**Background**

Children who relearn to walk after a brain or spinal injury need thousands of even steps. Therapists who move the legs by hand soon tire. Rehabilitation clinics want a robotic gait trainer: a treadmill with body-weight support and powered leg orthoses in children's sizes. Heavier patients will use the same belt and support without the orthoses, in the clinic's own harnesses.

**Goals**

- Fit thighs of 240 to 310 mm, ankle straps 185 to 240 mm below the knee, pelvises 190 to 250 mm wide and hips 520 to 720 mm above the belt.
- Hip: 35° flexion, 20° extension, 25 N m lasting, 150°/s.
- Knee: 0 to 65°, 15 N m lasting, 250°/s.
- The child carries at most 60 N of the orthoses' weight.
- Lift a patient of 135 kg. Relieve up to 70 kg during walking, through 100 mm of rise and fall.
- Walking surface at least 600 x 1,300 mm, up to 9 km/h.
- A helper can push in a wheelchair 650 mm wide from behind.
- Handrails set between 710 and 830 mm above the belt, bearing 1,350 N over both.
- Each leg orthosis comes off without tools.

**Constraints**

- At most 3.5 m long, 1.8 m wide without the operator's console, and 1,100 kg. Ceiling 2.7 m.
- One 230 V socket, 2,300 W.
- IEC 60601-1; gaps where the belt runs in at most 4 mm, for children's fingers.
- Patient and therapist each have a stop button. A power cut must not drop the patient, who can then be lowered by hand.
- 100 machines a year. A premium product: safety comes before cost.
- The maker is a sheet-metal, machining and sewing shop. It has no budget for injection moulds, and can drill and ream large frames after welding but not mill them.

**Design reasoning**

**What the brief asks of the structure**

Three loads size the machine: 135 kg (1,324 N) on the rope, the same weight walking on the belt, and the joint torques passed to a child's limbs. The room limits and the wheelchair settle the layout.

**1. One column, beside the belt**

A portal with two columns would be stiffer. The column, its hinges and roof reach 1.03 m from the belt's middle, so two would make the machine 2.06 m wide. One column with a jib gives about 1.56 m and leaves the child's left side open to the therapist. It is turned 50° so that the jib brings the rope over the belt's middle.

The rope hangs 0.81 m ahead of the column's front edge. The rear pair of M12 bolts, 235 mm behind that edge, carries 1,324 x 0.81 / 0.235 / 2 = 2.3 kN each. The sides are 6 mm folded steel.

**2. Legs on a gate**

Lifting the legs overhead would put them where the rope hangs. Instead they hang from a back post on two beams, hinged at the column. The gate latches shut and at 125°, where about 730 mm of the ramp stays clear. The legs must first be raised and folded.

A latch pin alone would rattle with each step. A swing bolt therefore draws the shut gate against a block: 3 kN x 145 mm = 435 N m, which resists about 670 N fore and aft at the belt's middle.

Large frames can't be milled after welding, so the hinge holes are reamed in line. The lower fork bears the weight, and the upper one floats 5 mm each way.

**3. Carrying the orthoses**

Legs, pelvis frame and half the links weigh about 560 N. A counterweight would double the moving mass. A parallelogram with 480 mm links and a gas spring adds little. Near level, the spring gives about 1,640 N x 162 / 480 = 554 N of lift. An index pin locks the links for a change of legs.

**4. Weight relief: springs for the load, a motor for the error**

A 70 kg counterweight would add 140 N of error at 2 m/s² of body acceleration. Two long springs pull down a moving pulley in a 2:1 tackle instead.

- Each spring has 6.3 mm wire and 39 coils, about 1.9 N/mm. At full preload they stretch 410 mm: 2 x 1.9 x 410 / 2 = 780 N at the rope.
- The pulley moves 35 mm each way, so the patient moves 70 mm each way. The springs' force then drifts by about 67 N at the rope. A ball screw drive of 480 N at the pulley, or 240 N at the rope, corrects it.
- A self-locking worm and screw set the preload. Its whole range takes 390 / 25 = 16 s.
- The winch needs 1,324 N x 0.04 m = 53 N m and is rated at 65. It locks itself. A cord or a knob frees the drum, and a centrifugal brake lowers the patient.

**5. Hip and knee drives**

A gearmotor on the hip axis would put an 81 mm motor and its gearhead sideways, where the child's arm hangs. A ball screw behind the hip keeps the joint slim, and a force sensor fits in its line.

One 150 W motor type serves hips, knees and lift. Through a 2:1 toothed belt and a 4 mm lead it gives 0.18 x 2 x 2π / 0.004 = 565 N, or about 480 N after losses, at 250 mm/s.

| Joint | Lever | Lasting torque | Lowest speed at rated motor speed |
|---|---|---|---|
| Hip | 80 mm upright, 63 at 35°, 47 at 45° | 38, 30, 22 N m | 179°/s |
| Knee | 40 mm straight, 50 at 30°, 43 at 65° | 19, 24, 21 N m | 286°/s |

The nut turns in a matched pair of angular contact bearings. Each joint runs on two 6001 bearings in 10 mm aluminium side plates. A 10 mm steel peg in arc tracks stops it at 45° flexion and 25° extension, or at 0 and 80°. At the 190 N m that the hip's motor could reach without its current limit, each track sees 190 / 0.0483 / 2 / (10 x 5) = 39 MPa.

That torque would bend the thigh's cuff rod, and the knee's 119 N m would put 119 / 0.10 = 1,190 N on the calf. Resistors soldered to the leg boards, which are marked for the legs, therefore cap each motor at 4 A, whatever the control asks. From the rated 3.2 A this gives 38 x 4 / 3.2 = 48 N m at the hip and 24 x 4 / 3.2 = 30 N m at the knee. The hip's drive alone then puts at most 48 / 0.12 = 400 N on the thigh, and the knee's 30 / 0.10 = 300 N on the calf. Their rods see about 360 and 400 MPa, which the tempered steel bears once. Fatigue at the bends and under the chrome must be worked out before release.

But the thigh's cuff also takes the reaction to the push on the calf, 310 mm below the hip with the shortest thigh. If both drives bend a stiff leg at once, the thigh feels (48 + 300 x 0.31) / 0.12 = 1,175 N. Its rod then sees about 1,060 MPa, which would bend it.

**6. Fitting a growing child**

- Thigh and shank bars slide in broached aluminium tubes with 0.3 mm of play and lock every 10 mm.
- Handwheels move each leg on two 20 mm guides. The hip pads close to 170 mm and open to 280.
- Cuff rods pass behind the limbs. The thigh's rod is 12 mm hardened 42CrMo4. With the shortest thigh its cuff is 120 mm below the hip. The hip's lasting torque alone gives 38 / 0.12 = 320 N, which at a 153 mm lever makes about 290 MPa.
- Springs lift each forefoot. The ankle has no motor.

**7. Belt, ramp and rails**

At a friction of 0.2 the heaviest walker, taken as 1,350 N, asks 1,350 x 0.2 x 0.05 = 13.5 N m of the roller. The 1.1 kW motor gives 7.5 x 2.5 = 18.8 N m, or about 17 after losses.

A 1:12 ramp would make the machine almost 4 m long, so the ramp slopes at 8° and a helper pushes. A guard is screwed through slots in its lip and set 2 mm from the belt.

The handrail stems telescope in their posts on gas springs. Fully drawn out, half the load at a rail's tip gives 675 x 1,152 / 3,930 = 198 MPa at the stem's bolt hole in the head. A patient who stumbles can put all of it on one tip: 1,350 x 1,152 / 3,930 = 396 MPa, over the yield of S355. The stem and the rail's shank, which its keyways weaken, are therefore of S690 tube.

**8. Power and cables**

An isolating transformer feeds a 48 V supply and the belt's inverter. Leg boards sit on the pelvis frame to keep motor leads short. Motor and encoder leads have separate screens. Four cables loop from hip to knee with 310 mm free between holds. Each leg has a 12-pin and a 19-pin plug, which can't be crossed.

Either stop button opens two loops. These cut the drives through two relays in series and brake the belt, then remove the inverter's torque.

**Making 100 a year**

- Frame, column, jib and gate: laser-cut plate and sawn tube in S235, welded and powder coated.
- Joint plates, housings and carriers: milled 6061, anodised. Thigh bars, knee levers and screw eyes are 7075.
- Thigh and shank tubes: sawn extrusions, broached, milled and anodised.
- Drive and knee covers: sintered PA12, filled and painted, which needs no mould.
- Harness and cuffs: laser-cut cloth and webbing, sewn.
- Bought: motors, ball screws, winch, gas springs, bearings, sensors and power units.

**Assembly and service**

1. Weld the frame; fit rollers, deck, belt and motor.
2. Bolt on the column; fit winch, lift and back panel with its electrics. Shims of 1.5 mm fill the gap beside the lift drive's shelf.
3. Hang the gate, parallelogram and pelvis frame.
4. Build each drive on the bench, set it between its side plates, then hang the legs.
5. Fit the console, trunk cables, leg covers and cuffs.
6. Add the jib, ramp, side decks and handrails; finish the wiring and close the panels.
7. Fit spreader and harness; calibrate and proof-load.

A cover on the column's back exposes its plugs. A leg comes off by one lever, one knob, two plugs and the clip of its harness strap; two dowels hold it meanwhile.

**Check against the brief**

- Thigh: met, 210 to 350 mm. Ankle strap: met, 167 to 267 mm. Pelvis: met, 170 to 280 mm. Hip height: met, about 460 to 1,100 mm.
- Hip: angles and speed met, 45° and 25°; at least 30 N m within the asked range; 179°/s.
- Knee: angle and speed met, 80°; at least 19 N m within the asked range; 286°/s. Both joints' lasting torque rests on the motor's rating. Its heat under the covers must be worked out before release, and the covers vented more if it is too great.
- Carried weight: to be tested. I estimate up to 40 N of imbalance plus 15 N of seal friction. That is 55 of 60 N, so the gas spring's charge must be matched to the weighed frame.
- Lift: met, 150 kg winch. Relief: met, about 75 kg at the top of the asked movement, where the springs pull least (the drive's 240 N covers harness weight and spring tolerance); 140 mm of travel. Evenness of the pull is to be tested.
- Belt: met, 680 mm wide (644 at its rear end), with 1,350 mm of deck under it, and about 10.5 km/h (1,400 / 2.5 = 560 rpm).
- Wheelchair: width met, 730 mm. The ramp asks 1,324 x sin 8° = 184 N of push, plus the chair's share. If clinics find that too much for one helper, the ramp can grow by 0.38 m.
- Handrails: height met, 645 to 932 mm. Load: 198 MPa in the S690 stem, or 396 MPa with the whole load on one tip; not shown for head and post.
- Legs off without tools: met.
- Size: met, 3.12 m long, 1.56 m wide (about 1.7 m with the left rail swung fully out) and 2.44 m high.
- Mass: estimated at 1,000 kg, to be weighed. Power: 2,300 W, not shown. Belt motor and 48 V supply can give out 1,100 + 1,000 = 2,100 W, and losses take that over the limit. A power budget must be drawn up and the inverter capped to suit.
- Belt gap: met, set to 2 mm. Stop buttons, holding and hand lowering: provided; in a power cut the patient sinks at most 140 mm, to the pulley's stop. IEC 60601-1: to be tested. Cost: not costed.

Weak spots, all four open until release:

- Even with the current limit, the hip's drive alone can put 400 N on a child's thigh at the shortest setting, and both drives together 1,175 N, with 300 N on the calf if its cuff takes the knee's torque alone. The 1,175 N would bend the thigh's 12 mm rod. Before release it must be 14 mm thick, which brings it down to about 670 MPa, with clamp and holder to suit. What a child's leg can safely bear is missing, and the model has no figure for it. It must be settled before a child is strapped in, and the resistors changed if it is less. Whether 4 A swings the legs fast enough in brisk walking is to be tested.
- The joints have no brakes. After a stop the legs go limp and the harness holds the child. Clinics must say whether that will do; if not, the leg boards must get relays that brake the motors through resistors of at least 48 / 4 = 12 ohms. A plain short would get round the 4 A limit.
- A patient who stumbles can put the whole 1,350 N on one extended rail tip. The S690 tube bears it by the sum above, but the head and post are unproved. Before release both must be calculated, and one tip proof-loaded on them.
- The back pad has no height setting. If clinics need one, its bracket must get rows of holes.

design.py (build123d, millimetres) builds the pieces and their assembly, and ends with product, the parts list, where each made piece names the folder of its shop programs. Part 1 of 7:

FILE: design.py
"""Treadmill gait robot with child-size leg orthoses and a spring-assisted rope lift.

Left and right are the patient's: she faces -y, and her left is +x.
"""

import functools
from collections import defaultdict
from contextlib import contextmanager
from math import acos, asin, atan2, cos, degrees, hypot, radians, sin, sqrt, tan

from build123d import *


# ---------------------------------------------------------------- sizes: treadmill
DECK_Z, DECK_T, DECK_IN, DECK_EAR, DECK_FRONT, DECK_REAR = 170, 3, 340, 322, -780, 765
RAIL_W, RAIL_H, RAIL_WALL, RAIL_R, RAIL_X, RAIL_FRONT, RAIL_REAR = 100, 150, 12, 18, 476, -1200, 760
RAIL_Z, RAIL_IN, RAIL_OUT = DECK_Z - DECK_T - RAIL_H / 2, RAIL_X - RAIL_W / 2, RAIL_X + RAIL_W / 2
SKIRT_LOW, SKIRT_SCREW_Z, DECK_SCREWS, HOOD_SCREWS = 20, 60, (-700, -275, 150), (-880, -1150)
DECK_TOP_XS, DECK_TOP_Y = (370, 450), 565  # sunk screws ahead of each post, into the bearer and the rail
FOOT_YS, TIE_YS, TIE_Z, DUCT_D, DUCT_YS = (-1130, 620), (-650, -250, 150, 520), 32, 40, (-960, 520)
BELT_W, BELT_T, BELT_Z = 700, 3, 165
ROLLER_D, ROLLER_L, ROLLER_YS, HUB_L = 100, 720, (-830, 650), 30
TAKE_UP, TRACKING = 30, 8  # the front roller tensions the belt and the rear one steers it
ROLLER_Z = BELT_Z - BELT_T - ROLLER_D / 2
BOARD_T, BOARD_Y, BOARD_SCREWS, BOARD_SCREW_X, DAMPER_T = 25, -90, (-570, 0, 570), 396, 4
BOARD_L, GLIDE_W, GLIDE_T, BEARER_X, BEARER_W = 1350, 770, 1.5, DECK_TOP_XS[0], 25
BOARD_Z = BELT_Z - BELT_T - GLIDE_T
LEDGE_W, LEDGE_L, LEDGE_Z = 60, 1280, BOARD_Z - BOARD_T - DAMPER_T
TRAY_Z, BELT_MOTOR_AT, BELT_MOTOR_H, MOTOR_SHEAVE_D = TIE_Z + 10, (247, -1080), 80, 40  # IEC frame 80
BELT_MOTOR_FEET = [(x, y) for x in (-50, 50) for y in (-62.5, 62.5)]  # IEC 60072 B3
SHAFT_SHOULDER, SHAFT_END_D, SHAFT_END_L, SHAFT_KEY, SHAFT_KEY_L, KEY_FLOOR, KEY_ROOF = 100, 19, 40, 6, 32, 6, 12.3  # IEC 60072 shaft end with a DIN 6885 key
MOTOR_SLOT, JACK_LUG_Y, JACK_SCREW_Z = 25 + TAKE_UP, 88, 9  # the motor slides to tension its belt and follow the roller
INVERTER_AT, INVERTER_FEET, TRAY_TIE = (-170, -1135), [(-90, 0), (90, 0)], (-300, DUCT_YS[0])
HOOD_Z, HOOD_FRONT, HOOD_SEAM, HOOD_R, HOOD_RAKE = 225, -1300, -1130, 90, 30
RAMP_AT, RAMP_SLOPE, RAMP_L, RAMP_HALF, RAMP_T, RAMP_SCREWS = (0, 712, 162), 8, 1120, 415, 5, (-250, 0, 250)
RAMP_LIP, NOSING_W, MAT_T = -26, 20, 3
NIP_GAP, NIP_T, NIP_L, NIP_SCREWS, NIP_SCREW_Y, NIP_SET = 2, 2, 720, (-285, -95, 95, 285), -14, 3  # the nip guard is set to the belt after tracking

# ---------------------------------------------------------------- sizes: handrails
POST_X, POST_Y, POST_D, POST_WALL, POST_H, POST_BOLTS = 464, 692, 88, 3, 567, (-18, 18)
POST_FOOT_D, POST_FOOT_H, POST_COLLAR_H, STEM_D, STEM_WALL, STEM_L = 106, 35, 25, 45, 5, 580
GRIP_Z, GRIP_D, GRIP_START, GRIP_RUN, GRIP_RISE, GRIP_BEND, GRIP_R, GRIP_LEAN = 897, 40, 60, 820, 345, 60, 80, 45
HEAD_W, HEAD_LOW, HEAD_TOP, HEAD_REAR, HEAD_FRONT, HEAD_KNOB = 64, -48, 40, 40, -250, -220
GRIP_SWIVEL, SWIVEL_LIMIT, GRIP_SHANK = {1: 0, -1: 6}, 10, 600
GRIP_SETTINGS, GRIP_WALL, HEAD_BORE, HEAD_BOLT_Z = range(-25, 101, 25), 5, 40.6, -34
KEY_W, KEY_YS, KEYWAY_R, KEY_FLANGE, KEY_SCREWS = 12, (-238, -178), 17, 5, [(-15, -195), (15, -195)]
POST_FOOT_TOP, POST_WELL, POST_SCREWS, POST_GUIDE_L, PISTON_H, PISTON_BOLT_L = 100, 82.5, (15, 100), 115, 40, 12
POST_SEAT, POST_PRESS, POST_PLAY, POST_DOWELS, POST_DOWEL_L = 82.4, 0.09, 0.06, (42, 73), 20  # the tube's ends are honed: the foot is pressed in, the guide slides in and is dowelled
COLLAR_LEVER, COLLAR_SLIT, COLLAR_SCREWS, SWIVEL_BAR, SWIVEL_SCREWS = (32, 20), 6, [(-28, -14), (-4, -31)], 10, (130, 265, 400)

# ---------------------------------------------------------------- sizes: column, lift and jib (x across the panels, y into the column)
COLUMN_AT, COLUMN_TURN, COLUMN_HALF, COLUMN_D, COLUMN_T, COLUMN_LIP = (-651, 540), 50, 160, 280, 6, 115
COLUMN_LOW, COLUMN_TOP = 185, 2300
COLUMN_BOLTS, COLUMN_DUCT = [(x, y) for x in (-125, 125) for y in (45, 235)], (60, 240)
PANEL_HALF, PANEL_T, PANEL_SCREW_X = 146, 4, 134
BACK_T, VENT_ZS, TRANSFORMER_H, BASE_STUD = 5, (560, 2170), 100, (-88, 250)
HATCH_HALF, HATCHES = 105, [(365, 480), (515, 635), (805, 975), (1145, 1265), (1400, 1555), (1750, 1915), (2045, 2220)]  # one at each row of plugs
SERVICE_SCREWS = [(x, z) for x in (-60, 60) for z in (352, 1100, 1590, 2235)]
LOW_PANEL, TOP_PANEL, PANEL_SCREWS = (174, 1042), (1074, 2200), (205, 603, 1009, 1107, 1683, 2170)
LIFT_Y, GUIDE_X, GUIDE_D, SPRING_X, SONAR_AT = 90, 130, 20, 75, (100, 52)
WINCH_SHELF_Z, JACK_SHELF_Z, DRIVE_SHELF_Z, LIFT_PLATE_T = 390, 1150, 1730, 15
PRELOAD_Z, PRELOAD_RANGE, PULLEY_PLATE_Z, PULLEY_TRAVEL = 1580, (-375, 15), 2040, 35
SPRING_D, SPRING_WIRE, SPRING_COILS, SPRING_FREE, SPRING_L, SPRING_HOOK = 66, 6.3, 39, 337.5, 373, 36  # 2 N/mm
JACK_FEET, JACK_NUT_SCREWS = [(x, y) for x in (-45, 45) for y in (-30, 30)], [(0, -24), (0, 24)]
LIFT_REACH, CLEVIS_DROP, CLEVIS_SCREWS = 135, 22, (-36, 36)
ROPE_D, SHEAVE_R, SHEAVE_W, FORK_REACH, FORK_GAP, FORK_W = 8, 50, 16, 75, 20, 40  # sheaves
DRUM_R, DRUM_H, WINCH_FEET = 40, 75, [(x, y) for x in (-95, 95) for y in (-80, 80)]
WINCH_Y, TRANSFORMER_Y = LIFT_Y + 2 * SHEAVE_R - DRUM_R, 120
ROPE_OUT = (COLUMN_AT[0] + SHEAVE_R * cos(radians(COLUMN_TURN))) / sin(radians(COLUMN_TURN))  # puts the rope over the belt's middle
ROOF_T, RIM_H, JIB_HALF, JIB_H, JIB_T, JIB_FRONT, JIB_REAR, CELL_H = 8, 60, 110, 117, 8, -880, 290, 72
ROOF = [(-1030, 590), (-380, -200), (130, -200), (130, 740), (-580, 740), (-770, 900)]
ROOF_BEAM_AT, ROOF_BEAM_L, CELL_W, CELL_BOLTS = (-130, -160), 470, 32, [(0, -76.2), (0, -101.6)]
ROOF_BOLTS = [(x, y) for x in (-130, 130) for y in (21, 259)]
TOP_SHEAVES = [(-SHEAVE_R, LIFT_Y + SHEAVE_R), (SHEAVE_R, LIFT_Y - SHEAVE_R), (SHEAVE_R, ROPE_OUT + SHEAVE_R)]
TOP_SWITCH_AT, SWITCH_TONGUE = (SHEAVE_R - 28, ROPE_OUT), (10, 20)  # so near the rope it sees the spreader at any heading
CORD_EYE_AT, CORD_Z, ROOF_DUCT = (150, -560), 2020, (60, 205)
SCALE_Y, SCALE_Z, SCALE_L, POINTER_Y = 168, 1265, 320, 140
CORD_Y, RELEASE_KNOB, RELEASE_PIVOT, RELEASE_ARM, RELEASE_SWING = 178, (178, 1215), (84, -32, 100), 60, 25
SHEATH_AT, SHEATH_BRACKET_T, SHEATH_OUT = Vector(88, 175, 570), 8, 26  # the pull cable's sheath bears here, above the lever
SCALE_TICKS, TICK_DEPTH = [(-15, 0 if y % 40 else 15, y) for y in range(0, SCALE_L + 1, 20)], 0.3

# ---------------------------------------------------------------- sizes: swing arm, back post, parallelogram, console
ARM_W, ARM_WALL, ARM_TAIL, BEAM_H, BEAM_WALL, BEAM_ZS, BEAM_Y, BEAM_KINK = 50, 3, 24, 100, 4, (668, 1200), 885, 15
SLEEVE_D, SLEEVE_OUT, PIN_D, BUSH_D, BUSH_FLANGE, PIVOT_PLAY, LUG_T = 30, 5, 16, 20, 2, 0.4, 10
PIN_PLAY = 2  # room for a shim that takes up the welded and coated forks' tolerance
HINGE_OUT, HINGE_Y, HINGE_TAIL, HINGE_STOP, LATCH_R, CONSOLE_SWING = 72, 192, 60, 48, 85, 90
SWING, GATE_STOP_Y = 125, 70  # the open gate leaves a wheelchair 730 of the ramp's width
GATE_FORKS = (BEAM_H, BEAM_H + 10)  # the lower fork bears the gate; the upper floats 5 each way for the welds' tolerance
GATE_CLAMP_R, GATE_BLOCK_W, GATE_BLOCK_T = 145, 40, 20  # a swing bolt draws the shut gate against a block: 3 kN by hand, 435 N m
GATE_BOLT_Y, GATE_BOLT_L, GATE_BOLT_STOP, GATE_BOLT_SWING, GATE_SEAT_T = -36, 92, (22, -12.5), 90, 12
SECTOR_T, LATCH_STROKE, LOCK_R, LOCK_STEP = 6, 7, 70, 13
POST_PIVOT_Y, PIVOT_ZS, LINK_L, LINK_POSE, LINK_LIMITS, LINK_STOP_ARMS = 930, (1080, 1340), 480, -6, (-23, 72), (40, 55)
CRANK_L, CRANK_ANGLE, GAS_ON_ARM, GAS_Y, GAS_Z, GAS_LUG, GAS_EYE, LINK_BUFFER_T = 370, 13, 160, 970, 600, 15, 16, 4
BACK_HALF, BACK_FRONT, BACK_REAR, BACK_LOW, BACK_TOP, BACK_SCREWS = 100, 850, 1005, 560, 1400, (590, 950, 1370)
CHEEK_X = ARM_W / 2 + SLEEVE_OUT + BUSH_FLANGE + PIVOT_PLAY
STUB_TIE, BEAM_TIES, LINK_TIE = (140, ARM_W / 2, -25), (-370, -190), (300, -ARM_W / 2, 0)  # the trunk cable's saddles
CONSOLE_Z, CONSOLE_REACH, CONSOLE_POSE, CONSOLE_BOLTS, SCREEN_TILT = 1040, 480, 15, (-150, -30), 45

# ---------------------------------------------------------------- sizes: pelvis frame
PELVIS_Y, PELVIS_T, PELVIS_HALF, PELVIS_LOW, PELVIS_TOP = 395, 12, 251, 1000, 1288
SLIDE_Y, SLIDE_ZS, SPINDLE_Z, SPINDLE_LEAD, WIDTH_RANGE = 364, (1026, 1260), 1208, 3, (-3, 52)  # at the inner stop the cuff rods pass 6 apart
CARRIAGE_X, CARRIAGE_W, LEDGE_OUT, STAY_T, STAY_SCREWS = 154, 60, 64, 15, (1050, 1235)
STAY_XS = (CARRIAGE_X - CARRIAGE_W / 2 + WIDTH_RANGE[0] - STAY_T / 2, CARRIAGE_X + CARRIAGE_W / 2 + WIDTH_RANGE[1] + STAY_T / 2)
HOLDER_BOLTS = [(x, z) for x in (-58, 58) for z in (1030, 1255)]
WHEEL_X, WHEEL_D = 290, 100
PAD_Y, PAD_W, PAD_LOW, PAD_TOP, PAD_T, PAD_ZS = 165, 220, 860, 1245, 55, (1085, 1135)
HIP_PAD_T = 72  # the hip pads close on a pelvis 170 to 280 wide
PAD_TRAVEL, PAD_ROD_D, PAD_ROD_XS, PAD_ROD_Z, PAD_CLAMP_T, PAD_CLAMP_SCREWS = 30, 16, (-45, 45), 1110, 25, [(-20, -11), (20, -11)]
MAST_W, MAST_TOP, MAST_SCREWS, HEAD_PLATE_Y, HEAD_PLATE_W, HEAD_PLATE_H, HEAD_PLATE_Z = 70, 1630, (1180, 1225), 265, 106, 260, 1457

# ---------------------------------------------------------------- sizes: legs (x outward from the leg's plane, y back, z up from the joint)
LEG_X, HIP_Z, THIGH_L, THIGH_LIMITS = 195, 760, 250, (210, 350)
HIP_POSE, KNEE_POSE = {1: 2, -1: 0}, {1: 8, -1: 6}
HIP_FLEX, HIP_EXTEND, KNEE_FLEX = 45, 25, 80
BAR_W, SLIDER_W, SLIDER_PLAY, THIGH_BAR_Y, INDEX_PITCH = 30, 20, 0.3, -20, 10
THIGH_TOP, THIGH_LOW, THIGH_PIN_Z, THIGH_BAR_TOP = 93, -95, -60, 300
SHANK_FORK, SHANK_TOP, SHANK_LOW, SHANK_PIN_Z, SHANK_RANGE = -13, 41, -150, -135, (-10, 90)
THIGH_STOP_Z, SHANK_STOP_Z, EYE_PIN_SEAT, DOWEL_SEAT, BEARING_SEAT = -80, -143, 7.97, 5.97, 27.98  # 28 N7 for a 6001
PLATE_IN, PLATE_OUT, AXLE_D, POT_EARS = 25, 35, 16, (-19, 19)
HIP_EYE, HIP_PIVOT, KNEE_EYE, KNEE_PIVOT = (2, 80), (150, 68), (-50, 0), (-110, 80)
HIP_BUFFERS, KNEE_BUFFERS, HIP_SPACER = [(27, -5)], [(22, 19)], (45, 110)  # they cushion the last 2 degrees
HIP_PEG, KNEE_PEG, PEG_D, PEG_SEAT, TRACK_DEPTH = (5, 48), (6, 32), 10, 9.98, 5.5  # the end stops: a peg in a track of both side plates
HIP_TIES, HIP_ENTRY, GUARD_T = [(290, 135), (155, 108), (-22, 72)], (290, 149), 2.5
HIP_GUARD = [(37.5, -9), (43, -21, 3), (84, 28, 12), (283, 28, 12), (302, 62, 20), (302, 174)]  # shuts the drive in from the buffer to the hanger
GUARD_SCREWS, GUARD_SEAT, GUARD_BOSS = [(x, y) for x in (-30, 30) for y in (135, 220)], 42, 6
HANGER_FRONT, HANGER_REAR, HANGER_LOW, HANGER_STEP, HANGER_TOP, HANGER_KNOB_Z = 230, 300, 175, 250, 392, 215
HANGER_SCREWS, HOOK_T, HOOK_SCREWS, HOOK_LEVER_Y = [(y, z) for y in (245, 280) for z in (189, 236)], 15, (-20, 0, 20), 316
HOOK_DOWELS = (-15, 15)  # the leg hangs on these while it is unclamped
HIP_PLATE = [(-38, -26, 20), (34, -26, 20), (90, GUARD_SEAT, 20), (235, GUARD_SEAT, 20), (300, 112, 20), (300, 250), (230, 250), (230, 198, 8), (97, 119, 20), (-38, 119, 8)]
HIP_POCKETS = [[(58, 56, 9), (122, 56, 9), (122, 112, 9), (58, 96, 9)], [(185, 62, 9), (230, 62, 9), (280, 118, 9), (280, 160, 9), (235, 160, 9), (185, 130, 9)]]
HIP_COVER = [(-48, -32, 25), (36, -32, 35), (92, 35, 20), (242, 35, 25), (305, 104, 25), (305, 204, 16), (228, 204, 16), (95, 125, 30), (-48, 125, 18)]
HIP_COVER_OUT, HIP_COVER_LIP, COVER_WALL = 57, 95, 2.5
BRIDGE_AT, BRIDGE_SLOPE, BRIDGE_SCREWS = (180, 170), degrees(atan2(79, 133)), (-25, 25)
KNEE_PLATE = [(30, -24, 20), (30, 40), (28, 108, 6), (-45, 112, 10), (-122, 98, 15), (-158, 56, 10), (-142, 40, 10), (-66, 40, 20), (-24, -24, 20)]
KNEE_SCREWS, SPINE_OUT, SPINE_T, SPINE_FRONT, SPINE_LOW, SPINE_HIGH, COVER_SCREW_X = (54, 76, 98), 46, 5, -181, -76, 130, 13
KNEE_COVER = [(60, 40), (52, 98), (10, 129), (-45, 160), (-95, 201), (-140, 220), (-175, 202), (-188, 150), (-186, 92), (-164, 38), (-112, -15), (-55, -42), (5, -47), (50, -22)]
KNEE_CROWN = [(0, 0), (0.25, 0.4), (0.5, 1.6), (0.7, 4.2), (0.84, 8.5), (0.93, 14), (0.98, 20), (1, 26)]  # share of the half width, inset
KNEE_COVER_IN, KNEE_COVER_OUT, KNEE_COVER_REAR, GROMMET_AT = 46, 50, 33, (0, -142, 217)
SCALLOP_D, SCALLOP_L, SCALLOP_AT = 17, 32, (0, THIGH_BAR_Y, THIGH_LIMITS[0] + THIGH_PIN_Z)  # clears the plunger at the shortest thigh
CLAMP_T, CLAMP_BORE, CLAMP_SCREWS, ROD_D, ROD_FRONT, ROD_BACK, ROD_ACROSS, ROD_R = 20, 8, (-11, 11), 10, -90, 90, 212, 25
THIGH_ROD_D, THIGH_ROD_ACROSS = 12, 232
ROD_FLAT, ROD_FLAT_END, ROD_KEY_Y, HOLDER_FLAT = 1, 55, 9, (10, 65)  # flats keep the rod from turning in its clamp, and the cuff on the rod
HOLDER_T, HOLDER_BOSS_D, HOLDER_BOSS_L, HOLDER_SCREWS = 8, 20, 30, (6, 24)
CUFF_LOOP_T, CUFF_BAR_Y, CUFF_BAR_W, CUFF_LOOP_SCREWS = 3, -33.5, 5, (-8, 14)
CUFF_WEB, CUFF_WRAP, CUFF_TAIL, TAPE_T = 50, -55, 14, 2
HOOP_END, HOOP_SCREWS = 16, (-13, 13)
THIGH_CLAMP, CALF_CLAMP_Z, ANKLE_CLAMP_Z = (8, 90), -100, -177
CUFF_XS, CUFF_H, CUFF_T, HOOP_T, CUFF_RADII = {"Thigh": -161, "Calf": -155, "Ankle": -155}, 62, 4, 5, {"Thigh": 46, "Calf": 41, "Ankle": 37}
LIFTER_Z, LIFTER_Y, LIFTER_SCREWS, FOOT_X, FOOT_HALF, STRAP_EYE, SLING_EYE, SOLE = -75, -100, (-16, 16), -116, 38, -85, -170, -238
LIFTER_TIP, LIFTER_WEB, LIFTER_HANG, LOCK_Z, LOCK_PITCH, TOE_Y, TOE_TAPE = -173, 25, 4, -34, 12, -45, (-88, -28)
EYELET_D, EYELET_HOLE, EYELET_EDGE, EYELET_SEAT = 4, 5, 10, 1.17  # the spring's wire lies so far off the eyelet's centre

# ---------------------------------------------------------------- sizes: ball screw drive (z along the screw from the pivot, y toward the motor)
SCREW_D, SCREW_LEAD, NUT_D, MOTOR_OFFSET, MOTOR_D, MOTOR_L, MOTOR_FACE = 12, 4, 25, 45.5, 40, 71, -4
MOTOR_SCREWS, CAP_SCREWS = [(-15, 0), (15, 0), (0, 15)], [(x, y) for x in (-15.2, 15.2) for y in (-15.2, 15.2)]
HOUSING_HALF, HOUSING_LOW, HOUSING_TOP, NUT_SEAT = PLATE_IN - 0.2, -8, 22, 8
HOUSING_FACE = HOUSING_TOP - 0.8  # the bearings stand proud of it, so that the cylinder's flange clamps their outer rings
MOTOR_TAKE_UP = 1  # the motor slides in slots to tension the toothed belt
SMALL_TEETH, LARGE_TEETH, SMALL_D, LARGE_D, DRIVE_BELT = 20, 40, 18.3, 37.4, (-21, -12)  # HTD 3M
EYE_L, EYE_W, SENSOR_L, HIP_SCREW_L, KNEE_SCREW_L, HIP_TUBE_END, KNEE_TUBE_END = 30, 12, 20, 160, 142, 121, 96

# ---------------------------------------------------------------- sizes: spreader and harness
SPREADER_Z, SPREADER_L, SPREADER_H, SPREADER_W, SPREADER_TILT, SPREADER_BAR = 1603, 510, 76, 66, 5, 40
ROPE_PIN_Z, ROPE_PIN_D, ROPE_BUSH_D, THIMBLE_D, THIMBLE_W, ROPE_SLOT, SPLICE_TOP = -4, 10, 15, 16, 15, (44, 16), 60
HANGER_X, HANGER_DROP, HANGER_SPREAD, HANGER_SKEW, WEB_W, WEB_T, SNAP_L, SNAP_R = 195, 191, 52, 20, 40, 1.5, 86, 14
SEAM_L, SEAM_GAP, STRAP_TAPER = 1.5 * WEB_W, 0.2, 18  # every loaded lap is box stitched over this length
LOOP_W, LOOP_T, LOOP_R, LOOP_REACH = 15, 3, 4.5, 28
VEST_W, VEST_D, VEST_R, VEST_T, VEST_LOW, VEST_TOP, VEST_Y, VEST_LOBE = 206, 180, 25, 4, 880, 1060, 5, 28
BUCKLE_ZS, BUCKLE_X, BUCKLE_PITCH, BUCKLE_T, BUCKLE_BAR_D, JAM_AT, WAIST_H, STRAP_PLATE_T = (960, 1018), -2, 40, 9, 5, 10, 52, 5
VEST_GAP, GROIN_X, GROIN_LEAN, GROIN_DROP, GROIN_BUCKLE, ADJUSTER_Z, ADJUSTER_PITCH, RISER_ARCH = 36, 46, 9, 135, -4, 190, 14, 225
TAIL_L, TAIL_DROOP, RISER_TAIL_L, RISER_TAIL_LEAN = 145, 68, 150, 19
RISER_L, RISER_KNEE, RISER_FOOT = 460, 270, (49, 1018)  # the rear risers
PELVIS_WEB, STRAP_LOOP_AT, STRAP_LOOP_OUT, STRAP_LOOP_SCREWS = 25, (-4, 106), 8, (-21, 21)

# ---------------------------------------------------------------- sizes: electrics (x, z on the column's back panel)
SERVO_PCB, SAFETY_PCB, PCB_T, PCB_LIFT = (140, 100), (200, 140), 1.6, 10
LEG_BOARD_AT, LIFT_BOARDS, SAFETY_BOARD_AT = (155, 1100), [(0, 1330), (0, 1980)], (0, 1060)
WALL_BOARDS = [(SAFETY_BOARD_AT, SAFETY_PCB), *[(at, SERVO_PCB) for at in LIFT_BOARDS]]
SUPPLY_AT, COMPUTER_AT, INLET_AT, INLET_SCREWS, UNIT_FEET = (0, 720), (0, 1650), (-60, 320), (-37, 37), [(-100, 0), (100, 0)]
# the boards' sockets from J1 on: place along the edge, lower (-1) or upper (1) edge, nets
SERVO_SOCKETS = {"power": (-13, -1, ["+48V", "GND"]),
                 "link": (5, -1, ["SET2", "FORCE2", "ANGLE2", "SETREF", "SET1", "FORCE1", "ANGLE1", "ENCA2", "ENCB2", "ENABLE", "SENSE", "FAULT", "ENCA1", "ENCB1"]),
                 **{f"{name} {n}": (x + 81 * (n - 1), -1, [net.format(n) for net in nets]) for n in (1, 2) for name, x, nets in (
                     ("motor", -52.5, ["ENCA{}", "+5V", "MOTP{}", "MOTP{}", "ENCB{}", "GND", "MOTN{}", "MOTN{}"]), ("force", -38, ["+5V", "SIGP{}", "GND", "SIGN{}"]), ("position", -26, ["+5V", "WIPER{}", "GND", "+12V"]))}}
SAFETY_SOCKETS = {"supply": (-60, -1, ["+48V"] * 3 + ["GND"] * 3), "left board": (60, -1, ["OUT1", "GND"]), "right board": (76, -1, ["OUT2", "GND"]),
                  "winch board": (60, 1, ["OUT3", "GND"]), "lift board": (76, 1, ["OUT4", "GND"]),
                  "computer": (-30, 1, ["AUX", "GND", "+24V", "RELEASEA", "RELEASEB", "SHUTA", "SHUTB", "AUX", "GND", "DROPPED", "READY", "ACTUAL", "SPEEDREF", "SPEED"]),
                  "console": (-82, -1, ["AUX", "GND"]), "therapist stop": (-60, 1, ["+24V", "LOOPA", "+24V", "LOOPB"]), "patient stop": (-36, -1, ["LOOPA", "COILA", "LOOPB", "COILB"]),
                  "inverter": (16, -1, ["COMMON", "STOA", "STOB", "RUN", "READY", "ACTUAL", "SPEEDREF", "SPEED"])}
MOUNT_H, GLAND_L, LEAD_IN_Z, EARTH_STUDS = 4, 22, HIP_TIES[0][1], {"inlet earth": (-90, 240), "transformer earth": (-10, 240), "column earth": (-45, 255)}
BOX_FLOOR, BOX_FLOOR_T, BOX_DEPTH, BOX_FLOOR_SCREWS = -118, 2, 37, [(-67, -93), (67, -93)]
LEG_SOCKET_XS, LEG_SOCKET_Z, LEG_PLUG_L, TRUNK_NOTCH, TRUNK_Z = {1: -44, 2: 44}, 21, 72, (-21, 13, 10), 18
LEG_PLUGS = {"hip": "M23 12", "knee": "M23 19"}  # a leg's two plugs cannot be crossed
CONDUIT_BORE, CONDUIT_D, KNEE_LOOP_D, JIB_LOOM_D = 14, 19.2, 11, 8.4
GLANDS = {"trunk": (1, 120, 900), "lead": (-1, 90, 230), "console": (-1, 200, 880)}  # side of the column, y, z
POWER_SOCKETS = ["power", *list(SAFETY_SOCKETS)[:5]]
FLAT_SOCKETS = ["position 1", "position 2"]  # single-row Nano-Fit: they carry 12 V, and a force sensor's Micro-Fit plug does not go in

EDGE_BREAK = 0.3  # x 45 degrees on the cut edges of the large sheet pieces, before coating
PITCH = {3: 0.5, 4: 0.7, 5: 0.8, 6: 1, 8: 1.25, 10: 1.5, 12: 1.75, 16: 2}
CORE = {3: 2.5, 4: 3.3, 5: 4.2, 6: 5, 8: 6.8, 10: 8.5, 12: 10.2, 16: 14}
X, Y, Z, O = Vector(1, 0, 0), Vector(0, 1, 0), Vector(0, 0, 1), Vector(0, 0, 0)
CUT, KEEP = Mode.SUBTRACT, Mode.INTERSECT

STEEL, STRONG, SHEET, SHAFT, TEMPERED, STAINLESS = "mild steel S235", "structural steel S355", "steel DC01", "steel C45", "alloy steel 42CrMo4", "stainless steel 304"
STRONGEST = "structural steel S690"  # bears the whole handrail load on one tip
ALU, ALU_PROFILE, ALU_SHEET = "aluminium 6061-T6", "aluminium 6063-T6", "aluminium 5052-H32"
WHITE, BLACK, SILVER, ZINC = "#f1f0ea paint", "#141416 paint", "anodised aluminium", "zinc steel"
CLOTH, KNOB = "#1b1b1f fabric", "black plastic"


# ================================================================ features
def polar(length, angle):
    return Vector(length * cos(radians(angle)), length * sin(radians(angle)))


def seat(at=O, z=Z, x=None):
    """The place whose origin is at, with these z and x directions."""
    z = Vector(z)
    return Plane(at, x if x is not None else (Y if abs(z.X) > 0.999 else X - z * z.X), z).location


def outline(points):
    """A face through the corners (a, b) or (a, b, radius)."""
    spots, corners, edges = [Vector(*tuple(p)[:2]) for p in points], [], []
    for k, here in enumerate(spots):
        radius = (*points[k], 0)[2]
        back, on = (spots[k - 1] - here).normalized(), (spots[(k + 1) % len(spots)] - here).normalized()
        half = radians(back.get_angle(on)) / 2
        crest = here + (back + on).normalized() * (radius / sin(half) - radius) if radius else None
        corners.append((here + back * (radius / tan(half)), crest, here + on * (radius / tan(half))))
    for (start, crest, end), (following, _, _) in zip(corners, corners[1:] + corners[:1]):
        if crest is not None:
            edges.append(Edge.make_three_point_arc(start, crest, end))
        if (following - end).length > 1e-6:
            edges.append(Edge.make_line(end, following))
    return Face(Wire(edges))


def oblong(a0, a1, b0, b1, radius=0):
    return [(a0, b0, radius), (a1, b0, radius), (a1, b1, radius), (a0, b1, radius)]


def centred(width, height, radius=0):
    return oblong(-width / 2, width / 2, -height / 2, height / 2, radius)


def prism(axis, points, start, end, mode=Mode.ADD):
    """An outline extruded along X (corners y, z), Y (x, z) or Z (x, y)."""
    plane = Plane.YZ if axis.X else Plane.XZ if axis.Y else Plane.XY
    extrude(Pos(axis * start) * (plane * outline(points)), end - start, dir=axis, mode=mode)


def block(x0, x1, y0, y1, z0, z1, mode=Mode.ADD):
    prism(Z, oblong(x0, x1, y0, y1), z0, z1, mode)


def boss(d, length, way, *starts, mode=Mode.ADD):
    with Locations(*[seat(at, way) for at in starts]):
        Cylinder(d / 2, length, align=(Align.CENTER, Align.CENTER, Align.MIN), mode=mode)


def holes(d, depth, way, *mouths):
    boss(d, depth, way, *mouths, mode=CUT)


def tapped(size, depth, way, *mouths):
    """Blind threads, with the core drilled three pitches deeper."""
    holes(size, depth, way, *mouths)
    holes(CORE[size], depth + 3 * PITCH[size], way, *mouths)


def countersunk(size, depth, way, *mouths):
    """Seats for ISO 10642 heads."""
    holes(round(1.1 * size, 1), depth, way, *mouths)
    with Locations(*[seat(at, way) for at in mouths]):
        Cone(1.12 * size, 0.5 * size, 0.62 * size, align=(Align.CENTER, Align.CENTER, Align.MIN), mode=CUT)


def turned(points, mode=Mode.ADD):
    """A profile of (diameter, z) or (diameter, z, radius), revolved about Z."""
    revolve(Plane.XZ * outline([(p[0] / 2, *p[1:]) for p in points]), Axis.Z, mode=mode)


def ring(outer, inner, z0, z1):
    turned([(inner, z0), (outer, z0), (outer, z1), (inner, z1)])


def box_tube(axis, width, height, wall, start, end, radius=None):
    radius = radius or 2 * wall
    prism(axis, centred(width, height, radius), start, end)
    prism(axis, centred(width - 2 * wall, height - 2 * wall, radius - wall), start, end, CUT)


def mitre(at, away):
    split(bisect_by=Plane(at, z_dir=away), keep=Keep.BOTTOM)


def folded(axis, line, t, start, end):
    """Sheet of thickness t along a middle line, whose corners carry their inside radius."""
    spots, sides = [Vector(*tuple(p)[:2]) for p in line], {1: [], -1: []}
    ways = [(b - a).normalized() for a, b in zip(spots, spots[1:])]
    for k, here in enumerate(spots):
        before, after = ways[max(k - 1, 0)], ways[min(k, len(ways) - 1)]
        across, turn = Z.cross(before + after) / (1 + before.dot(after)), before.cross(after).Z
        for side, edge in sides.items():
            spot = here + across * (side * t / 2)
            edge.append((spot.X, spot.Y, line[k][2] + t * (turn * side < 0) if abs(turn) > 1e-9 else 0))
    prism(axis, sides[1] + sides[-1][::-1], start, end)


def belt_loop(axis, first, d1, second, d2, t, start, end):
    """An endless belt that lies on two wheels."""
    a, b, plane = Vector(first), Vector(second), Plane.YZ if axis.X else Plane.XY
    way = (b - a).normalized()
    lean = degrees(asin((d2 - d1) / 2 / (b - a).length))
    left, right = way.rotate(Axis.Z, 90 + lean), way.rotate(Axis.Z, -90 - lean)
    for r1, r2, mode in ((d1 / 2 + t, d2 / 2 + t, Mode.ADD), (d1 / 2, d2 / 2, CUT)):
        rim = Wire([Edge.make_line(a + left * r1, b + left * r2), Edge.make_three_point_arc(b + left * r2, b + way * r2, b + right * r2),
                    Edge.make_line(b + right * r2, a + right * r1), Edge.make_three_point_arc(a + right * r1, a - way * r1, a + left * r1)])
        extrude(Pos(axis * start) * (plane * Face(rim)), end - start, dir=axis, mode=mode)


def wound(radius, t, start, end):
    """Corners for folded(): a band that lies on a circle between two angles."""
    step = (end - start) / 4
    return [(*tuple(polar((radius + t / 2) / cos(radians(step / 2)), start + step * (k + 0.5)))[:2], radius) for k in range(4)]


def on_tangent(radius, angle, length):
    """The point so far anticlockwise along a circle's tangent."""
    return tuple(polar(radius, angle) + polar(length, angle + 90))[:2]


def round_the_bar(d=BUCKLE_BAR_D, gap=SEAM_GAP):
    """Corners (along, height, radius) of webbing that comes in on height 0, goes round a bar at along = 0, and returns over itself."""
    low, high = WEB_T / 2, 1.5 * WEB_T + d
    return [(-d / 2 - low, low, d / 2), (-d / 2 - low, high, d / 2), (3, high, 2), (3 + 1.2 * (d - gap), high - d + gap, 2)]


DOUBLED = 2 * WEB_T + SEAM_GAP
UPPER_PLY = DOUBLED - WEB_T / 2


def ladder(web, pitch, cheek):
    """A bar for a sewn loop, the bar that the free end goes round, and the edge under which the load jams it. The webbing lies on y = 0."""
    half, high = web / 2 + 0.5, BUCKLE_BAR_D + 2 * WEB_T
    for z in (-half - cheek, half):
        prism(Z, oblong(-pitch - 4, JAM_AT + 4, -high, 0, 3), z, z + cheek)
    boss(BUCKLE_BAR_D, 2 * half, Z, (-pitch, -high / 2, -half), (0, -high / 2, -half))
    prism(Z, oblong(JAM_AT, JAM_AT + 3.5, 1 - high, -DOUBLED, 1), -half, half)


def hexagon(flats):
    return [polar(flats / 2 / cos(radians(30)), 60 * k) for k in range(6)]


# sockets of the bought units (kind, mouth, way out) and their openings (along the row, across, deep)
PORTS = {"supply": {"mains": ("pluggable 5.08 3", (20, -65, 18), -Y), "out": ("Mini-Fit 2x3", (-60, 65, 18), Y)},
         "computer": {"network": ("RJ45", (-70, -80, 28), -Y), "safety": ("Micro-Fit 2x7", (-35, -80, 40), -Y), "winch": ("Micro-Fit 2x7", (0, -80, 40), -Y),
                      "left": ("Micro-Fit 2x7", (35, -80, 28), -Y), "right": ("Micro-Fit 2x7", (70, -80, 28), -Y), "lift": ("Micro-Fit 2x7", (5, 80, 18), Y)},
         "interface": {"power": ("Micro-Fit 2x1", (-150, -70, 0), -Z), "network": ("RJ45", (-120, -70, 0), -Z)},
         "inverter": {"mains": ("pluggable 5.08 3", (-30, 55, 30), Y), "control": ("Micro-Fit 2x4", (10, 55, 30), Y), "motor": ("pluggable 5.08 4", (80, -30, 80), X), "encoder": ("Micro-Fit 2x2", (80, 25, 80), X)}}
OPENINGS = {"pluggable 5.08 3": (15.6, 15.3, 8), "pluggable 5.08 4": (20.7, 15.3, 8), "Mini-Fit 2x3": (14.1, 9.9, 9), "RJ45": (11.9, 6.9, 13), **{f"Micro-Fit 2x{n}": (max(3 * n + 1.2, 7.2), 7.2, 6) for n in (1, 2, 4, 7)}}


def sockets(unit):
    for kind, at, out in PORTS[unit].values():
        with Locations(seat(at, out)):
            Box(*OPENINGS[kind], align=(Align.CENTER, Align.CENTER, Align.MAX), mode=CUT)


def other_hand(piece):
    with BuildPart() as p:
        add(piece.mirror(Plane.YZ))
    return p.part


# ================================================================ the parts list
PIECES = {}


def listed(**entry):
    def enter(function):
        PIECES[function.__name__[5:].replace("_", " ").capitalize()] = entry if "bought" in entry else {"folder": function.__name__[5:], **entry}
        return function
    return enter


def made(material, finish, **more):
    return listed(material=material, finish=finish, **more)


def bought(what, finish="steel", material="steel", **more):
    return listed(bought=what, finish=finish, material=material, **more)


def thread(male, d, start, way, length, pitch=None):
    return {"male": male, "d": d, "pitch": pitch or PITCH[d], "from": Vector(start), "to": Vector(start) + way * length}


# ================================================================ standard parts
SCREW_KINDS = {"Cap": "ISO4762", "Button": "ISO7380", "Countersunk": "ISO10642", "Set": "ISO4026", "Hex": "ISO4017"}
CAP_HEADS = {3: (5.5, 2.5), 4: (7, 3), 5: (8.5, 4), 6: (10, 5), 8: (13, 6), 10: (16, 8), 12: (18, 10)}
BUTTON_HEADS = {3: (5.7, 2), 4: (7.6, 2.5), 5: (9.5, 3), 6: (10.5, 4), 8: (14, 5), 10: (17.5, 6)}


def make_cap_screw(d, length):
    head, key = CAP_HEADS[d]
    with BuildPart() as p:
        turned([(0, -length), (d, -length), (d, 0), (head, 0), (head, d), (0, d)])
        prism(Z, hexagon(key), d / 2, d, CUT)
    return p.part


def make_hex_screw(d, length):  # threaded up to its head, for the belts' adjusters
    with BuildPart() as p:
        boss(d, length, -Z, O)
        prism(Z, hexagon(13), 0, 5.3)
    return p.part


def make_button_screw(d, length):
    head, key = BUTTON_HEADS[d]
    with BuildPart() as p:
        turned([(0, -length), (d, -length), (d, 0), (head, 0), (head, 0.12 * d), (0.78 * head, 0.4 * d), (0.48 * head, 0.55 * d), (0, 0.55 * d)])
        prism(Z, hexagon(key), 0.2 * d, d, CUT)
    return p.part


def make_countersunk_screw(d, length):
    with BuildPart() as p:
        turned([(0, -length), (d, -length), (d, -0.62 * d), (2.24 * d, 0), (0, 0)])
        prism(Z, hexagon(0.65 * d), -0.4 * d, 0, CUT)
    return p.part


def make_set_screw(d, length):
    with BuildPart() as p:
        boss(d, length, -Z, O)
        prism(Z, hexagon(d / 2), -d / 2, 0, CUT)
    return p.part


@listed(bought="BEARING 6001")
def make_bearing_inner_ring():
    with BuildPart() as p:
        ring(18, 12, 0, 8)
    return p.part


@listed(bought="BEARING 6001")
def make_bearing_outer_ring():
    with BuildPart() as p:
        turned([(18.1, 0.4), (24, 0.4), (24, 0), (28, 0), (28, 8), (24, 8), (24, 7.6), (18.1, 7.6)])
    return p.part


NUT_BEARING = "sealed angular contact ball bearing 71805, 25 x 37 x 7, 25 degrees, matched for light preload"  # a pair, face to face, takes the screw's thrust


@bought(NUT_BEARING, grams=8)
def make_nut_bearing_inner_ring():
    with BuildPart() as p:
        ring(28.5, 25, 0, 7)
    return p.part


@bought(NUT_BEARING, grams=13)
def make_nut_bearing_outer_ring():
    with BuildPart() as p:
        turned([(28.6, 0.4), (33.5, 0.4), (33.5, 0), (37, 0), (37, 7), (33.5, 7), (33.5, 6.6), (28.6, 6.6)])
    return p.part


@listed(bought="BEARING 6204")
def make_roller_bearing_inner_ring():
    with BuildPart() as p:
        ring(29, 20, 0, 14)
    return p.part


@listed(bought="BEARING 6204")
def make_roller_bearing_outer_ring():
    with BuildPart() as p:
        turned([(29.1, 0.5), (40, 0.5), (40, 0), (47, 0), (47, 14), (40, 14), (40, 13.5), (29.1, 13.5)])
    return p.part


@bought("drawn cup needle roller bearing HK0810", grams=3)
def make_needle_bearing():
    with BuildPart() as p:
        ring(12.04, 8.04, 0, 10)  # the cup is oversize until it is pressed in
    return p.part


def shoulder_screw(d, length, size, tip, head, high):
    with BuildPart() as p:
        turned([(0, -length - tip), (size, -length - tip), (size, -length), (d, -length), (d, 0), (head, 0), (head, high), (0, high)])
        prism(Z, hexagon(d / 2), high / 2, high, CUT)
    return p.part


PIVOT_SHOULDER = 12  # 1.8 longer than the plate it passes, so that the head never clamps it


@bought("hardened and ground low-head shoulder screw 8 x 12, thread M6 x 9.5, thread lock", threads=[thread(True, 6, Z * -PIVOT_SHOULDER, -Z, 9.5)])
def make_pivot_bolt():
    return shoulder_screw(8, PIVOT_SHOULDER, 6, 9.5, 13, 3.5)


@bought("shoulder screw 12 x 16, thread M10 x 10, 12.9, thread lock", threads=[thread(True, 10, (0, 0, -GAS_EYE - 0.25), -Z, 10)])
def make_gas_spring_bolt():
    return shoulder_screw(12, GAS_EYE + 0.25, 10, 10, 18, 9)


@bought("shoulder screw 12 x 30, thread M10 x 12, 12.9, thread lock", threads=[thread(True, 10, (0, 0, -30), -Z, 12)])
def make_sheave_bolt():
    return shoulder_screw(12, 30, 10, 12, 18, 9)


@bought("support washer DIN 988, 12 x 18 x 2")
def make_support_washer():
    with BuildPart() as p:
        ring(18, 12.1, 0, 2)
    return p.part


def lock_nut(size, flats, high):
    with BuildPart() as p:
        prism(Z, hexagon(flats), 0, 0.74 * high)
        boss(0.9 * flats, high, Z, O)
        holes(size, high, Z, O)
    return p.part


@listed(bought="ISO7040 M6")
def make_lock_nut():
    return lock_nut(6, 10, 7)


@bought("long channel nut M8, 40 x 22 x 10, with locking patch", ZINC, threads=[thread(False, 8, O, Z, 10)])
def make_strap_nut():  # too long to turn in the spreader's tube
    with BuildPart() as p:
        prism(Z, centred(40, 22, 2), 0, 10)
        holes(8, 10, Z, O)
    return p.part


@listed(bought="ISO4032 M8")
def make_jam_nut():
    with BuildPart() as p:
        prism(Z, hexagon(13), 0, 6.8)
        holes(8, 6.8, Z, O)
    return p.part


@listed(bought="ISO7089 M12")
def make_post_washer():
    with BuildPart() as p:
        ring(24, 13, 0, 2.5)
    return p.part


@bought("serrated lock washer DIN 6798 A for M5", ZINC)
def make_earth_washer():  # its teeth bite through the paint
    with BuildPart() as p:
        ring(10, 5.3, 0, 0.6)
    return p.part


@bought("serrated lock washer DIN 6798 A for M12", ZINC)
def make_column_washer():  # locks the bolt and bonds the column to the frame
    with BuildPart() as p:
        ring(20.5, 13, 0, 1)
    return p.part


@bought("hardened and ground dowel pin ISO 8734, 8 x 30")
def make_eye_pin():
    with BuildPart() as p:
        boss(8, 30, Z, O)
    return p.part


@listed(bought="ISO2338 3x20")
def make_rod_key_pin():
    with BuildPart() as p:
        boss(3, 20, Z, O)
    return p.part


@listed(bought="ISO2338 6x24")
def make_hook_dowel():
    with BuildPart() as p:
        boss(6, 24, Z, O)
    return p.part


@bought("hardened and ground dowel pin ISO 8734, 10 x 60")
def make_stop_peg():
    with BuildPart() as p:
        boss(PEG_D, 60, Z, Z * -30)
    return p.part


@listed(bought="ISO2338 8x60")
def make_buffer_pin():
    with BuildPart() as p:
        boss(8, 60, Z, O)
    return p.part


BUSH_PRESS = 0.05  # sintered bushes are s7, in H7 bores


def flanged_bush(bore, outer, length, flange, thick):
    with BuildPart() as p:
        turned([(bore + 0.06, -length), (outer + BUSH_PRESS, -length), (outer + BUSH_PRESS, 0), (flange, 0), (flange, thick), (bore + 0.06, thick)])
    return p.part


@bought("flanged sintered bronze bush 16 x 20 x 20", "bronze", "sintered bronze")
def make_pivot_bush():
    return flanged_bush(PIN_D, BUSH_D, 18, 27, BUSH_FLANGE)


@bought("flanged sintered bronze bush 20 x 24 x 40", "bronze", "sintered bronze")
def make_guide_bush():
    return flanged_bush(GUIDE_D, 24, 37, 30, 3)


@bought("sintered bronze bush 20 x 24 x 60", "bronze", "sintered bronze")
def make_carriage_bush():
    with BuildPart() as p:
        ring(24 + BUSH_PRESS, GUIDE_D + 0.06, -CARRIAGE_W / 2, CARRIAGE_W / 2)
    return p.part


@bought("sintered bronze bush 10 x 14 x 15", "bronze", "sintered bronze")
def make_spindle_bush():
    with BuildPart() as p:
        ring(14 + BUSH_PRESS, 10.05, -STAY_T / 2, STAY_T / 2)
    return p.part


def pin_grip(height):
    return height + 2 * (SLEEVE_OUT + BUSH_FLANGE + PIVOT_PLAY + LUG_T)


def clevis_pin(fork):
    grip = fork + PIN_PLAY
    with BuildPart() as p:
        turned([(0, 4), (22, 4), (22, 0), (PIN_D, 0), (PIN_D, -grip), (12, -grip), (12, -grip - 1.35), (PIN_D, -grip - 1.35), (PIN_D, -grip - 4.5), (14, -grip - 5.5), (0, -grip - 5.5)])
    return p.part


@bought("headed clevis pin 16, 136.8 to the groove")
def make_long_pin():
    return clevis_pin(pin_grip(BEAM_H))


@bought("headed clevis pin 16, 146.8 to the groove")
def make_upper_gate_pin():
    return clevis_pin(pin_grip(GATE_FORKS[1]))


@bought("headed clevis pin 16, 86.8 to the groove")
def make_short_pin():
    return clevis_pin(pin_grip(ARM_W))


@listed(bought="DIN6799 12")
def make_pin_clip():
    with BuildPart() as p:
        ring(23, 12, 0, 1.3)
        block(0, 12, -5.2, 5.2, 0, 1.3, CUT)
    return p.part


@bought("shim ring DIN 988, 16 x 22 x 1.8")
def make_pin_shim():  # its thickness is picked to suit the fork
    with BuildPart() as p:
        ring(22, PIN_D + 0.1, 0, PIN_PLAY - 0.2)
    return p.part

def clamp_lever(size, stud, reach):
    with BuildPart() as p:
        turned([(0, -stud), (size, -stud), (size, 0), (1.9 * size, 0), (1.9 * size, 4), (2.4 * size, 4), (2.2 * size, 4 * size, 2), (0, 4 * size)])
        prism(Y, [(0, 2.4 * size), (reach, 4.4 * size, 2), (reach, 5.4 * size, 2), (0, 3.8 * size)], -0.7 * size, 0.7 * size)
    return p.part


@bought("adjustable clamp lever with stud M6 x 12, brass tip", KNOB, "zinc", grams=30, threads=[thread(True, 6, O, -Z, 12)])
def make_cuff_lever():
    return clamp_lever(6, 12, 45)


@bought("adjustable clamp lever with stud M8 x 30", KNOB, "zinc", grams=75, threads=[thread(True, 8, O, -Z, 30)])
def make_clamp_lever():
    return clamp_lever(8, 30, 75)


@bought("adjustable clamp lever with stud M10 x 40", KNOB, "zinc", grams=150, threads=[thread(True, 10, O, -Z, 40)])
def make_post_lever():
    return clamp_lever(10, 40, 108)


def plunger_body(size, pin, neck):
    with BuildPart() as p:
        prism(Z, hexagon(1.2 * size), 0, 5)
        boss(size, neck + 14, Z, (0, 0, -neck))
        holes(pin + 0.06, neck + 14, Z, (0, 0, -neck))
    return p.part


def plunger_pin(size, pin, reach):
    with BuildPart() as p:
        turned([(0, -reach), (pin - 1, -reach), (pin, 0.5 - reach), (pin, 14), (1.2 * size, 14), (1.2 * size, 22), (2.1 * size, 23), (2.1 * size, 31, 2), (0, 31)])
    return p.part


@bought("spring index plunger M10 x 1, pin 5", grams=12, threads=[thread(True, 10, O, -Z, 4.5, 1)])
def make_index_plunger():
    return plunger_body(10, 5, 4.5)


@bought("spring index plunger M10 x 1, pin 5", KNOB, grams=10)
def make_index_pin():
    return plunger_pin(10, 5, 10)


LATCH = "spring index plunger M16 x 1.5, pin 10, with rest position"


@bought(LATCH, grams=28, threads=[thread(True, 16, O, -Z, LUG_T, 1.5)])
def make_latch_plunger():
    return plunger_body(16, 10, LUG_T)


@bought(LATCH, KNOB, grams=45)
def make_latch_pin():
    return plunger_pin(16, 10, LUG_T + LATCH_STROKE)


@bought("lifting eye bolt DIN 580 M10", ZINC, threads=[thread(True, 10, O, -Z, 15)])
def make_eye_bolt():
    with BuildPart() as p:
        turned([(0, -15), (10, -15), (10, 0), (25, 0), (20, 8), (0, 8)])
        with Locations(seat((0, 0, 25), Y)):
            Torus(19, 5)
    return p.part


# ================================================================ treadmill
def frame_rail(side):
    with BuildPart() as p:
        box_tube(Y, RAIL_W, RAIL_H, RAIL_WALL, RAIL_FRONT, RAIL_REAR, RAIL_R)
        holes(6, RAIL_WALL, X * -side, *[(side * RAIL_W / 2, y, SKIRT_SCREW_Z - RAIL_Z) for y in DECK_SCREWS + HOOD_SCREWS])
        holes(12, RAIL_WALL, -Z, *[(side * (POST_X - RAIL_X), POST_Y + y, RAIL_H / 2) for y in POST_BOLTS])
        holes(16, RAIL_WALL, Z, *[(0, y, -RAIL_H / 2) for y in FOOT_YS])
        holes(4, RAIL_WALL, -Z, (side * (DECK_TOP_XS[1] - RAIL_X), DECK_TOP_Y, RAIL_H / 2))
        if side < 0:  # this rail ducts the cables from the hood to the column
            holes(DUCT_D, RAIL_WALL, -X, (RAIL_W / 2, DUCT_YS[0], 0))
            holes(DUCT_D, RAIL_WALL, X, (-RAIL_W / 2, DUCT_YS[1], 0))
    return p.part


@made(STEEL, WHITE)
def make_left_frame_tube():
    return frame_rail(1)


@made(STEEL, WHITE)
def make_right_frame_tube():
    return frame_rail(-1)


@made(STEEL, WHITE)
def make_frame_cap():
    with BuildPart() as p:
        prism(Y, centred(RAIL_W, RAIL_H, RAIL_R), 0, DECK_REAR - RAIL_REAR)
    return p.part


@made(STEEL, WHITE)
def make_cross_tie():
    with BuildPart() as p:
        block(-RAIL_IN, RAIL_IN, -60, 60, 0, 20)
    return p.part


@made(STEEL, WHITE)
def make_motor_tray():
    with BuildPart() as p:
        block(-RAIL_IN, RAIL_IN, RAIL_FRONT, -890, -10, 0)
        holes(5, 10, -Z, *[Vector(INVERTER_AT) + at for at in INVERTER_FEET])
        holes(3, 10, -Z, TRAY_TIE)
        with BuildSketch():
            with Locations(*[Vector(BELT_MOTOR_AT) + at - Y * (TAKE_UP / 2) for at in BELT_MOTOR_FEET]):
                SlotOverall(MOTOR_SLOT, 10, rotation=90)
        extrude(amount=-10, mode=CUT)
    return p.part


@made(STEEL, ZINC)
def make_motor_nut_bar():
    with BuildPart() as p:
        block(-65, 65, -12.5, 12.5, -10, 0)
        holes(8, 10, -Z, *{(x, 0) for x, _ in BELT_MOTOR_FEET})
    return p.part


@made(STEEL, WHITE)
def make_tension_lug():
    with BuildPart() as p:
        block(-20, 20, 0, 12, 0, 20)
        holes(8, 12, Y, Z * JACK_SCREW_Z)
    return p.part


@made(STEEL, WHITE)
def make_deck_ledge():
    with BuildPart() as p:
        prism(Z, centred(LEDGE_W, LEDGE_L), -15, 0)
        holes(6, 15, -Z, *[(0, y) for y in BOARD_SCREWS])
    return p.part


@made("rubber NR", "black rubber")
def make_deck_damper():
    with BuildPart() as p:
        prism(Z, centred(40, LEDGE_L), 0, DAMPER_T)
        holes(7, DAMPER_T, Z, *[(0, y) for y in BOARD_SCREWS])
    return p.part


@made("plywood", "dark grey paint")
def make_running_deck():
    with BuildPart() as p:
        prism(Z, centred(840, BOARD_L, 10), -BOARD_T, 0)
        countersunk(6, BOARD_T, -Z, *[(x, y) for x in (-BOARD_SCREW_X, BOARD_SCREW_X) for y in BOARD_SCREWS])
    return p.part


@made("phenolic laminate", "#3a2a20 plastic")
def make_glide_sheet():  # waxed: at a friction of 0.2 the heaviest walker asks 13.5 N m of the roller
    with BuildPart() as p:
        prism(Z, centred(GLIDE_W, BOARD_L, 10), 0, GLIDE_T)
        holes(8, GLIDE_T, Z, *[(x, DECK_TOP_Y - BOARD_Y) for x in (-BEARER_X, BEARER_X)])  # under the side decks' screws
    return p.part


@made(ALU, "aluminium")
def make_deck_bearer():  # carries the side deck's inner edge beside the belt
    with BuildPart() as p:
        prism(Z, centred(BEARER_W, BOARD_L), 0, DECK_Z - DECK_T - BOARD_Z - GLIDE_T)
        holes(4, 10, Z, (0, DECK_TOP_Y - BOARD_Y))
    return p.part


@made(STEEL, WHITE)
def make_roller_bracket():
    with BuildPart() as p:
        prism(X, [(-TAKE_UP - 15, -40), (30, -40), (30, 18), (10, 18), (10, -10), (-TAKE_UP - 15, -10)], -10, 10)
        holes(9, 20, -Y, (0, 30, 0))
    return p.part


@made(STEEL, ZINC)
def make_roller_tube():
    with BuildPart() as p:
        ring(ROLLER_D, ROLLER_D - 10, -ROLLER_L / 2, ROLLER_L / 2)
    return p.part


@made(STEEL, ZINC)
def make_roller_hub():  # seat 47 N7 for a 6204; its rim takes the drive belt
    with BuildPart() as p:
        turned([(41, -12), (88, -12), (89.8, -11), (89.8, 0), (ROLLER_D, 0), (ROLLER_D, HUB_L - 1), (ROLLER_D - 2, HUB_L), (48, HUB_L), (46.98, HUB_L - 0.5), (46.98, HUB_L - 14), (41, HUB_L - 14)])
    return p.part


@made(SHAFT, "blackened steel")
def make_roller_axle():
    shoulder, end = ROLLER_L / 2 + HUB_L - 14, RAIL_IN - 1
    with BuildPart() as p:
        turned([(0, -end), (18, -end), (20, 1 - end), (20, -shoulder), (25, -shoulder), (25, shoulder), (20, shoulder), (20, end - 1), (18, end), (0, end)])
        holes(8, 24, X, (-12, 0, RAIL_IN - 10), (-12, 0, 10 - RAIL_IN))
    return p.part


@bought("endless running belt, PVC on polyester, 700 x 3280", "#232326 rubber", "rubber", grams=8200)
def make_running_belt():
    with BuildPart() as p:
        belt_loop(X, (ROLLER_YS[0], 0), ROLLER_D, (ROLLER_YS[1], 0), ROLLER_D, BELT_T, -BELT_W / 2, BELT_W / 2)
    return p.part


BELT_MOTOR = "three-phase motor IEC 80 B3, 230 V 1.1 kW 1400 rpm, with optical encoder"


@bought(BELT_MOTOR, "grey paint", "aluminium", grams=9500)
def make_treadmill_motor():
    with BuildPart() as p:
        boss(150, 230, X, (-135, 0, BELT_MOTOR_H))
        boss(158, 60, X, (-175, 0, BELT_MOTOR_H))
        block(-65, 65, -35, 35, 0, 20)
        block(-65, 65, -76, 76, 0, 10)
        block(-130, -60, -115, -60, 45, 115)
        holes(10, 10, Z, *BELT_MOTOR_FEET)
        holes(22, 150, Z, *[(x, y, 10) for x, y in BELT_MOTOR_FEET])
        holes(24.1, 220, -X, (95, 0, BELT_MOTOR_H))
        holes(71, 92, -X, (28, 0, BELT_MOTOR_H))
    return p.part


KEY_OUTLINE = oblong(-SHAFT_KEY / 2, SHAFT_KEY / 2, (SHAFT_END_L - SHAFT_KEY_L) / 2, (SHAFT_END_L + SHAFT_KEY_L) / 2, SHAFT_KEY / 2)


@bought(BELT_MOTOR, grams=2800)
def make_treadmill_rotor():
    with BuildPart() as p:
        boss(SHAFT_END_D, SHAFT_END_L, Z, O)
        boss(24, 223, -Z, O)
        boss(70, 90, Z, (0, 0, -163))
        prism(X, KEY_OUTLINE, KEY_FLOOR, SHAFT_END_D, CUT)
    return p.part


@bought("parallel key DIN 6885 A, 6 x 6 x 32")
def make_motor_key():
    with BuildPart() as p:
        prism(X, KEY_OUTLINE, KEY_FLOOR, KEY_FLOOR + SHAFT_KEY)
    return p.part


@bought("poly-V pulley 10 PJ, 40, bore 19 with keyway 6", "blackened steel", threads=[thread(False, 6, (KEY_ROOF, 0, 10), X, 23 - KEY_ROOF)])
def make_motor_sheave():  # the set screw bears on the key
    with BuildPart() as p:
        turned([(20, 0), (46, 0), (46, 15), (MOTOR_SHEAVE_D, 15), (MOTOR_SHEAVE_D, 41), (39, 42), (20, 42), (SHAFT_END_D, 41.5), (SHAFT_END_D, 0.5)])
        block(0, KEY_ROOF, -SHAFT_KEY / 2, SHAFT_KEY / 2, 0, 42, CUT)
        holes(6, 15, -X, (23, 0, 10))
    return p.part


@bought("poly-V belt 10 PJ 723", "black rubber", "rubber", grams=60)
def make_drive_belt():  # runs on the hub's plain rim
    with BuildPart() as p:
        belt_loop(X, (BELT_MOTOR_AT[1], TRAY_Z + BELT_MOTOR_H), MOTOR_SHEAVE_D, (ROLLER_YS[0], ROLLER_Z), ROLLER_D, 2.5, -11.7, 11.7)
    return p.part


@bought("frequency inverter 230 V 1.5 kW with braking resistor and two-channel safe torque off", "dark grey plastic", "ABS", grams=1600)
def make_inverter():
    with BuildPart() as p:
        prism(Z, centred(200, 110, 4), 0, 4)
        prism(Z, centred(160, 110, 4), 4, 120)
        holes(5.5, 4, Z, *INVERTER_FEET)
        sockets("inverter")
    return p.part
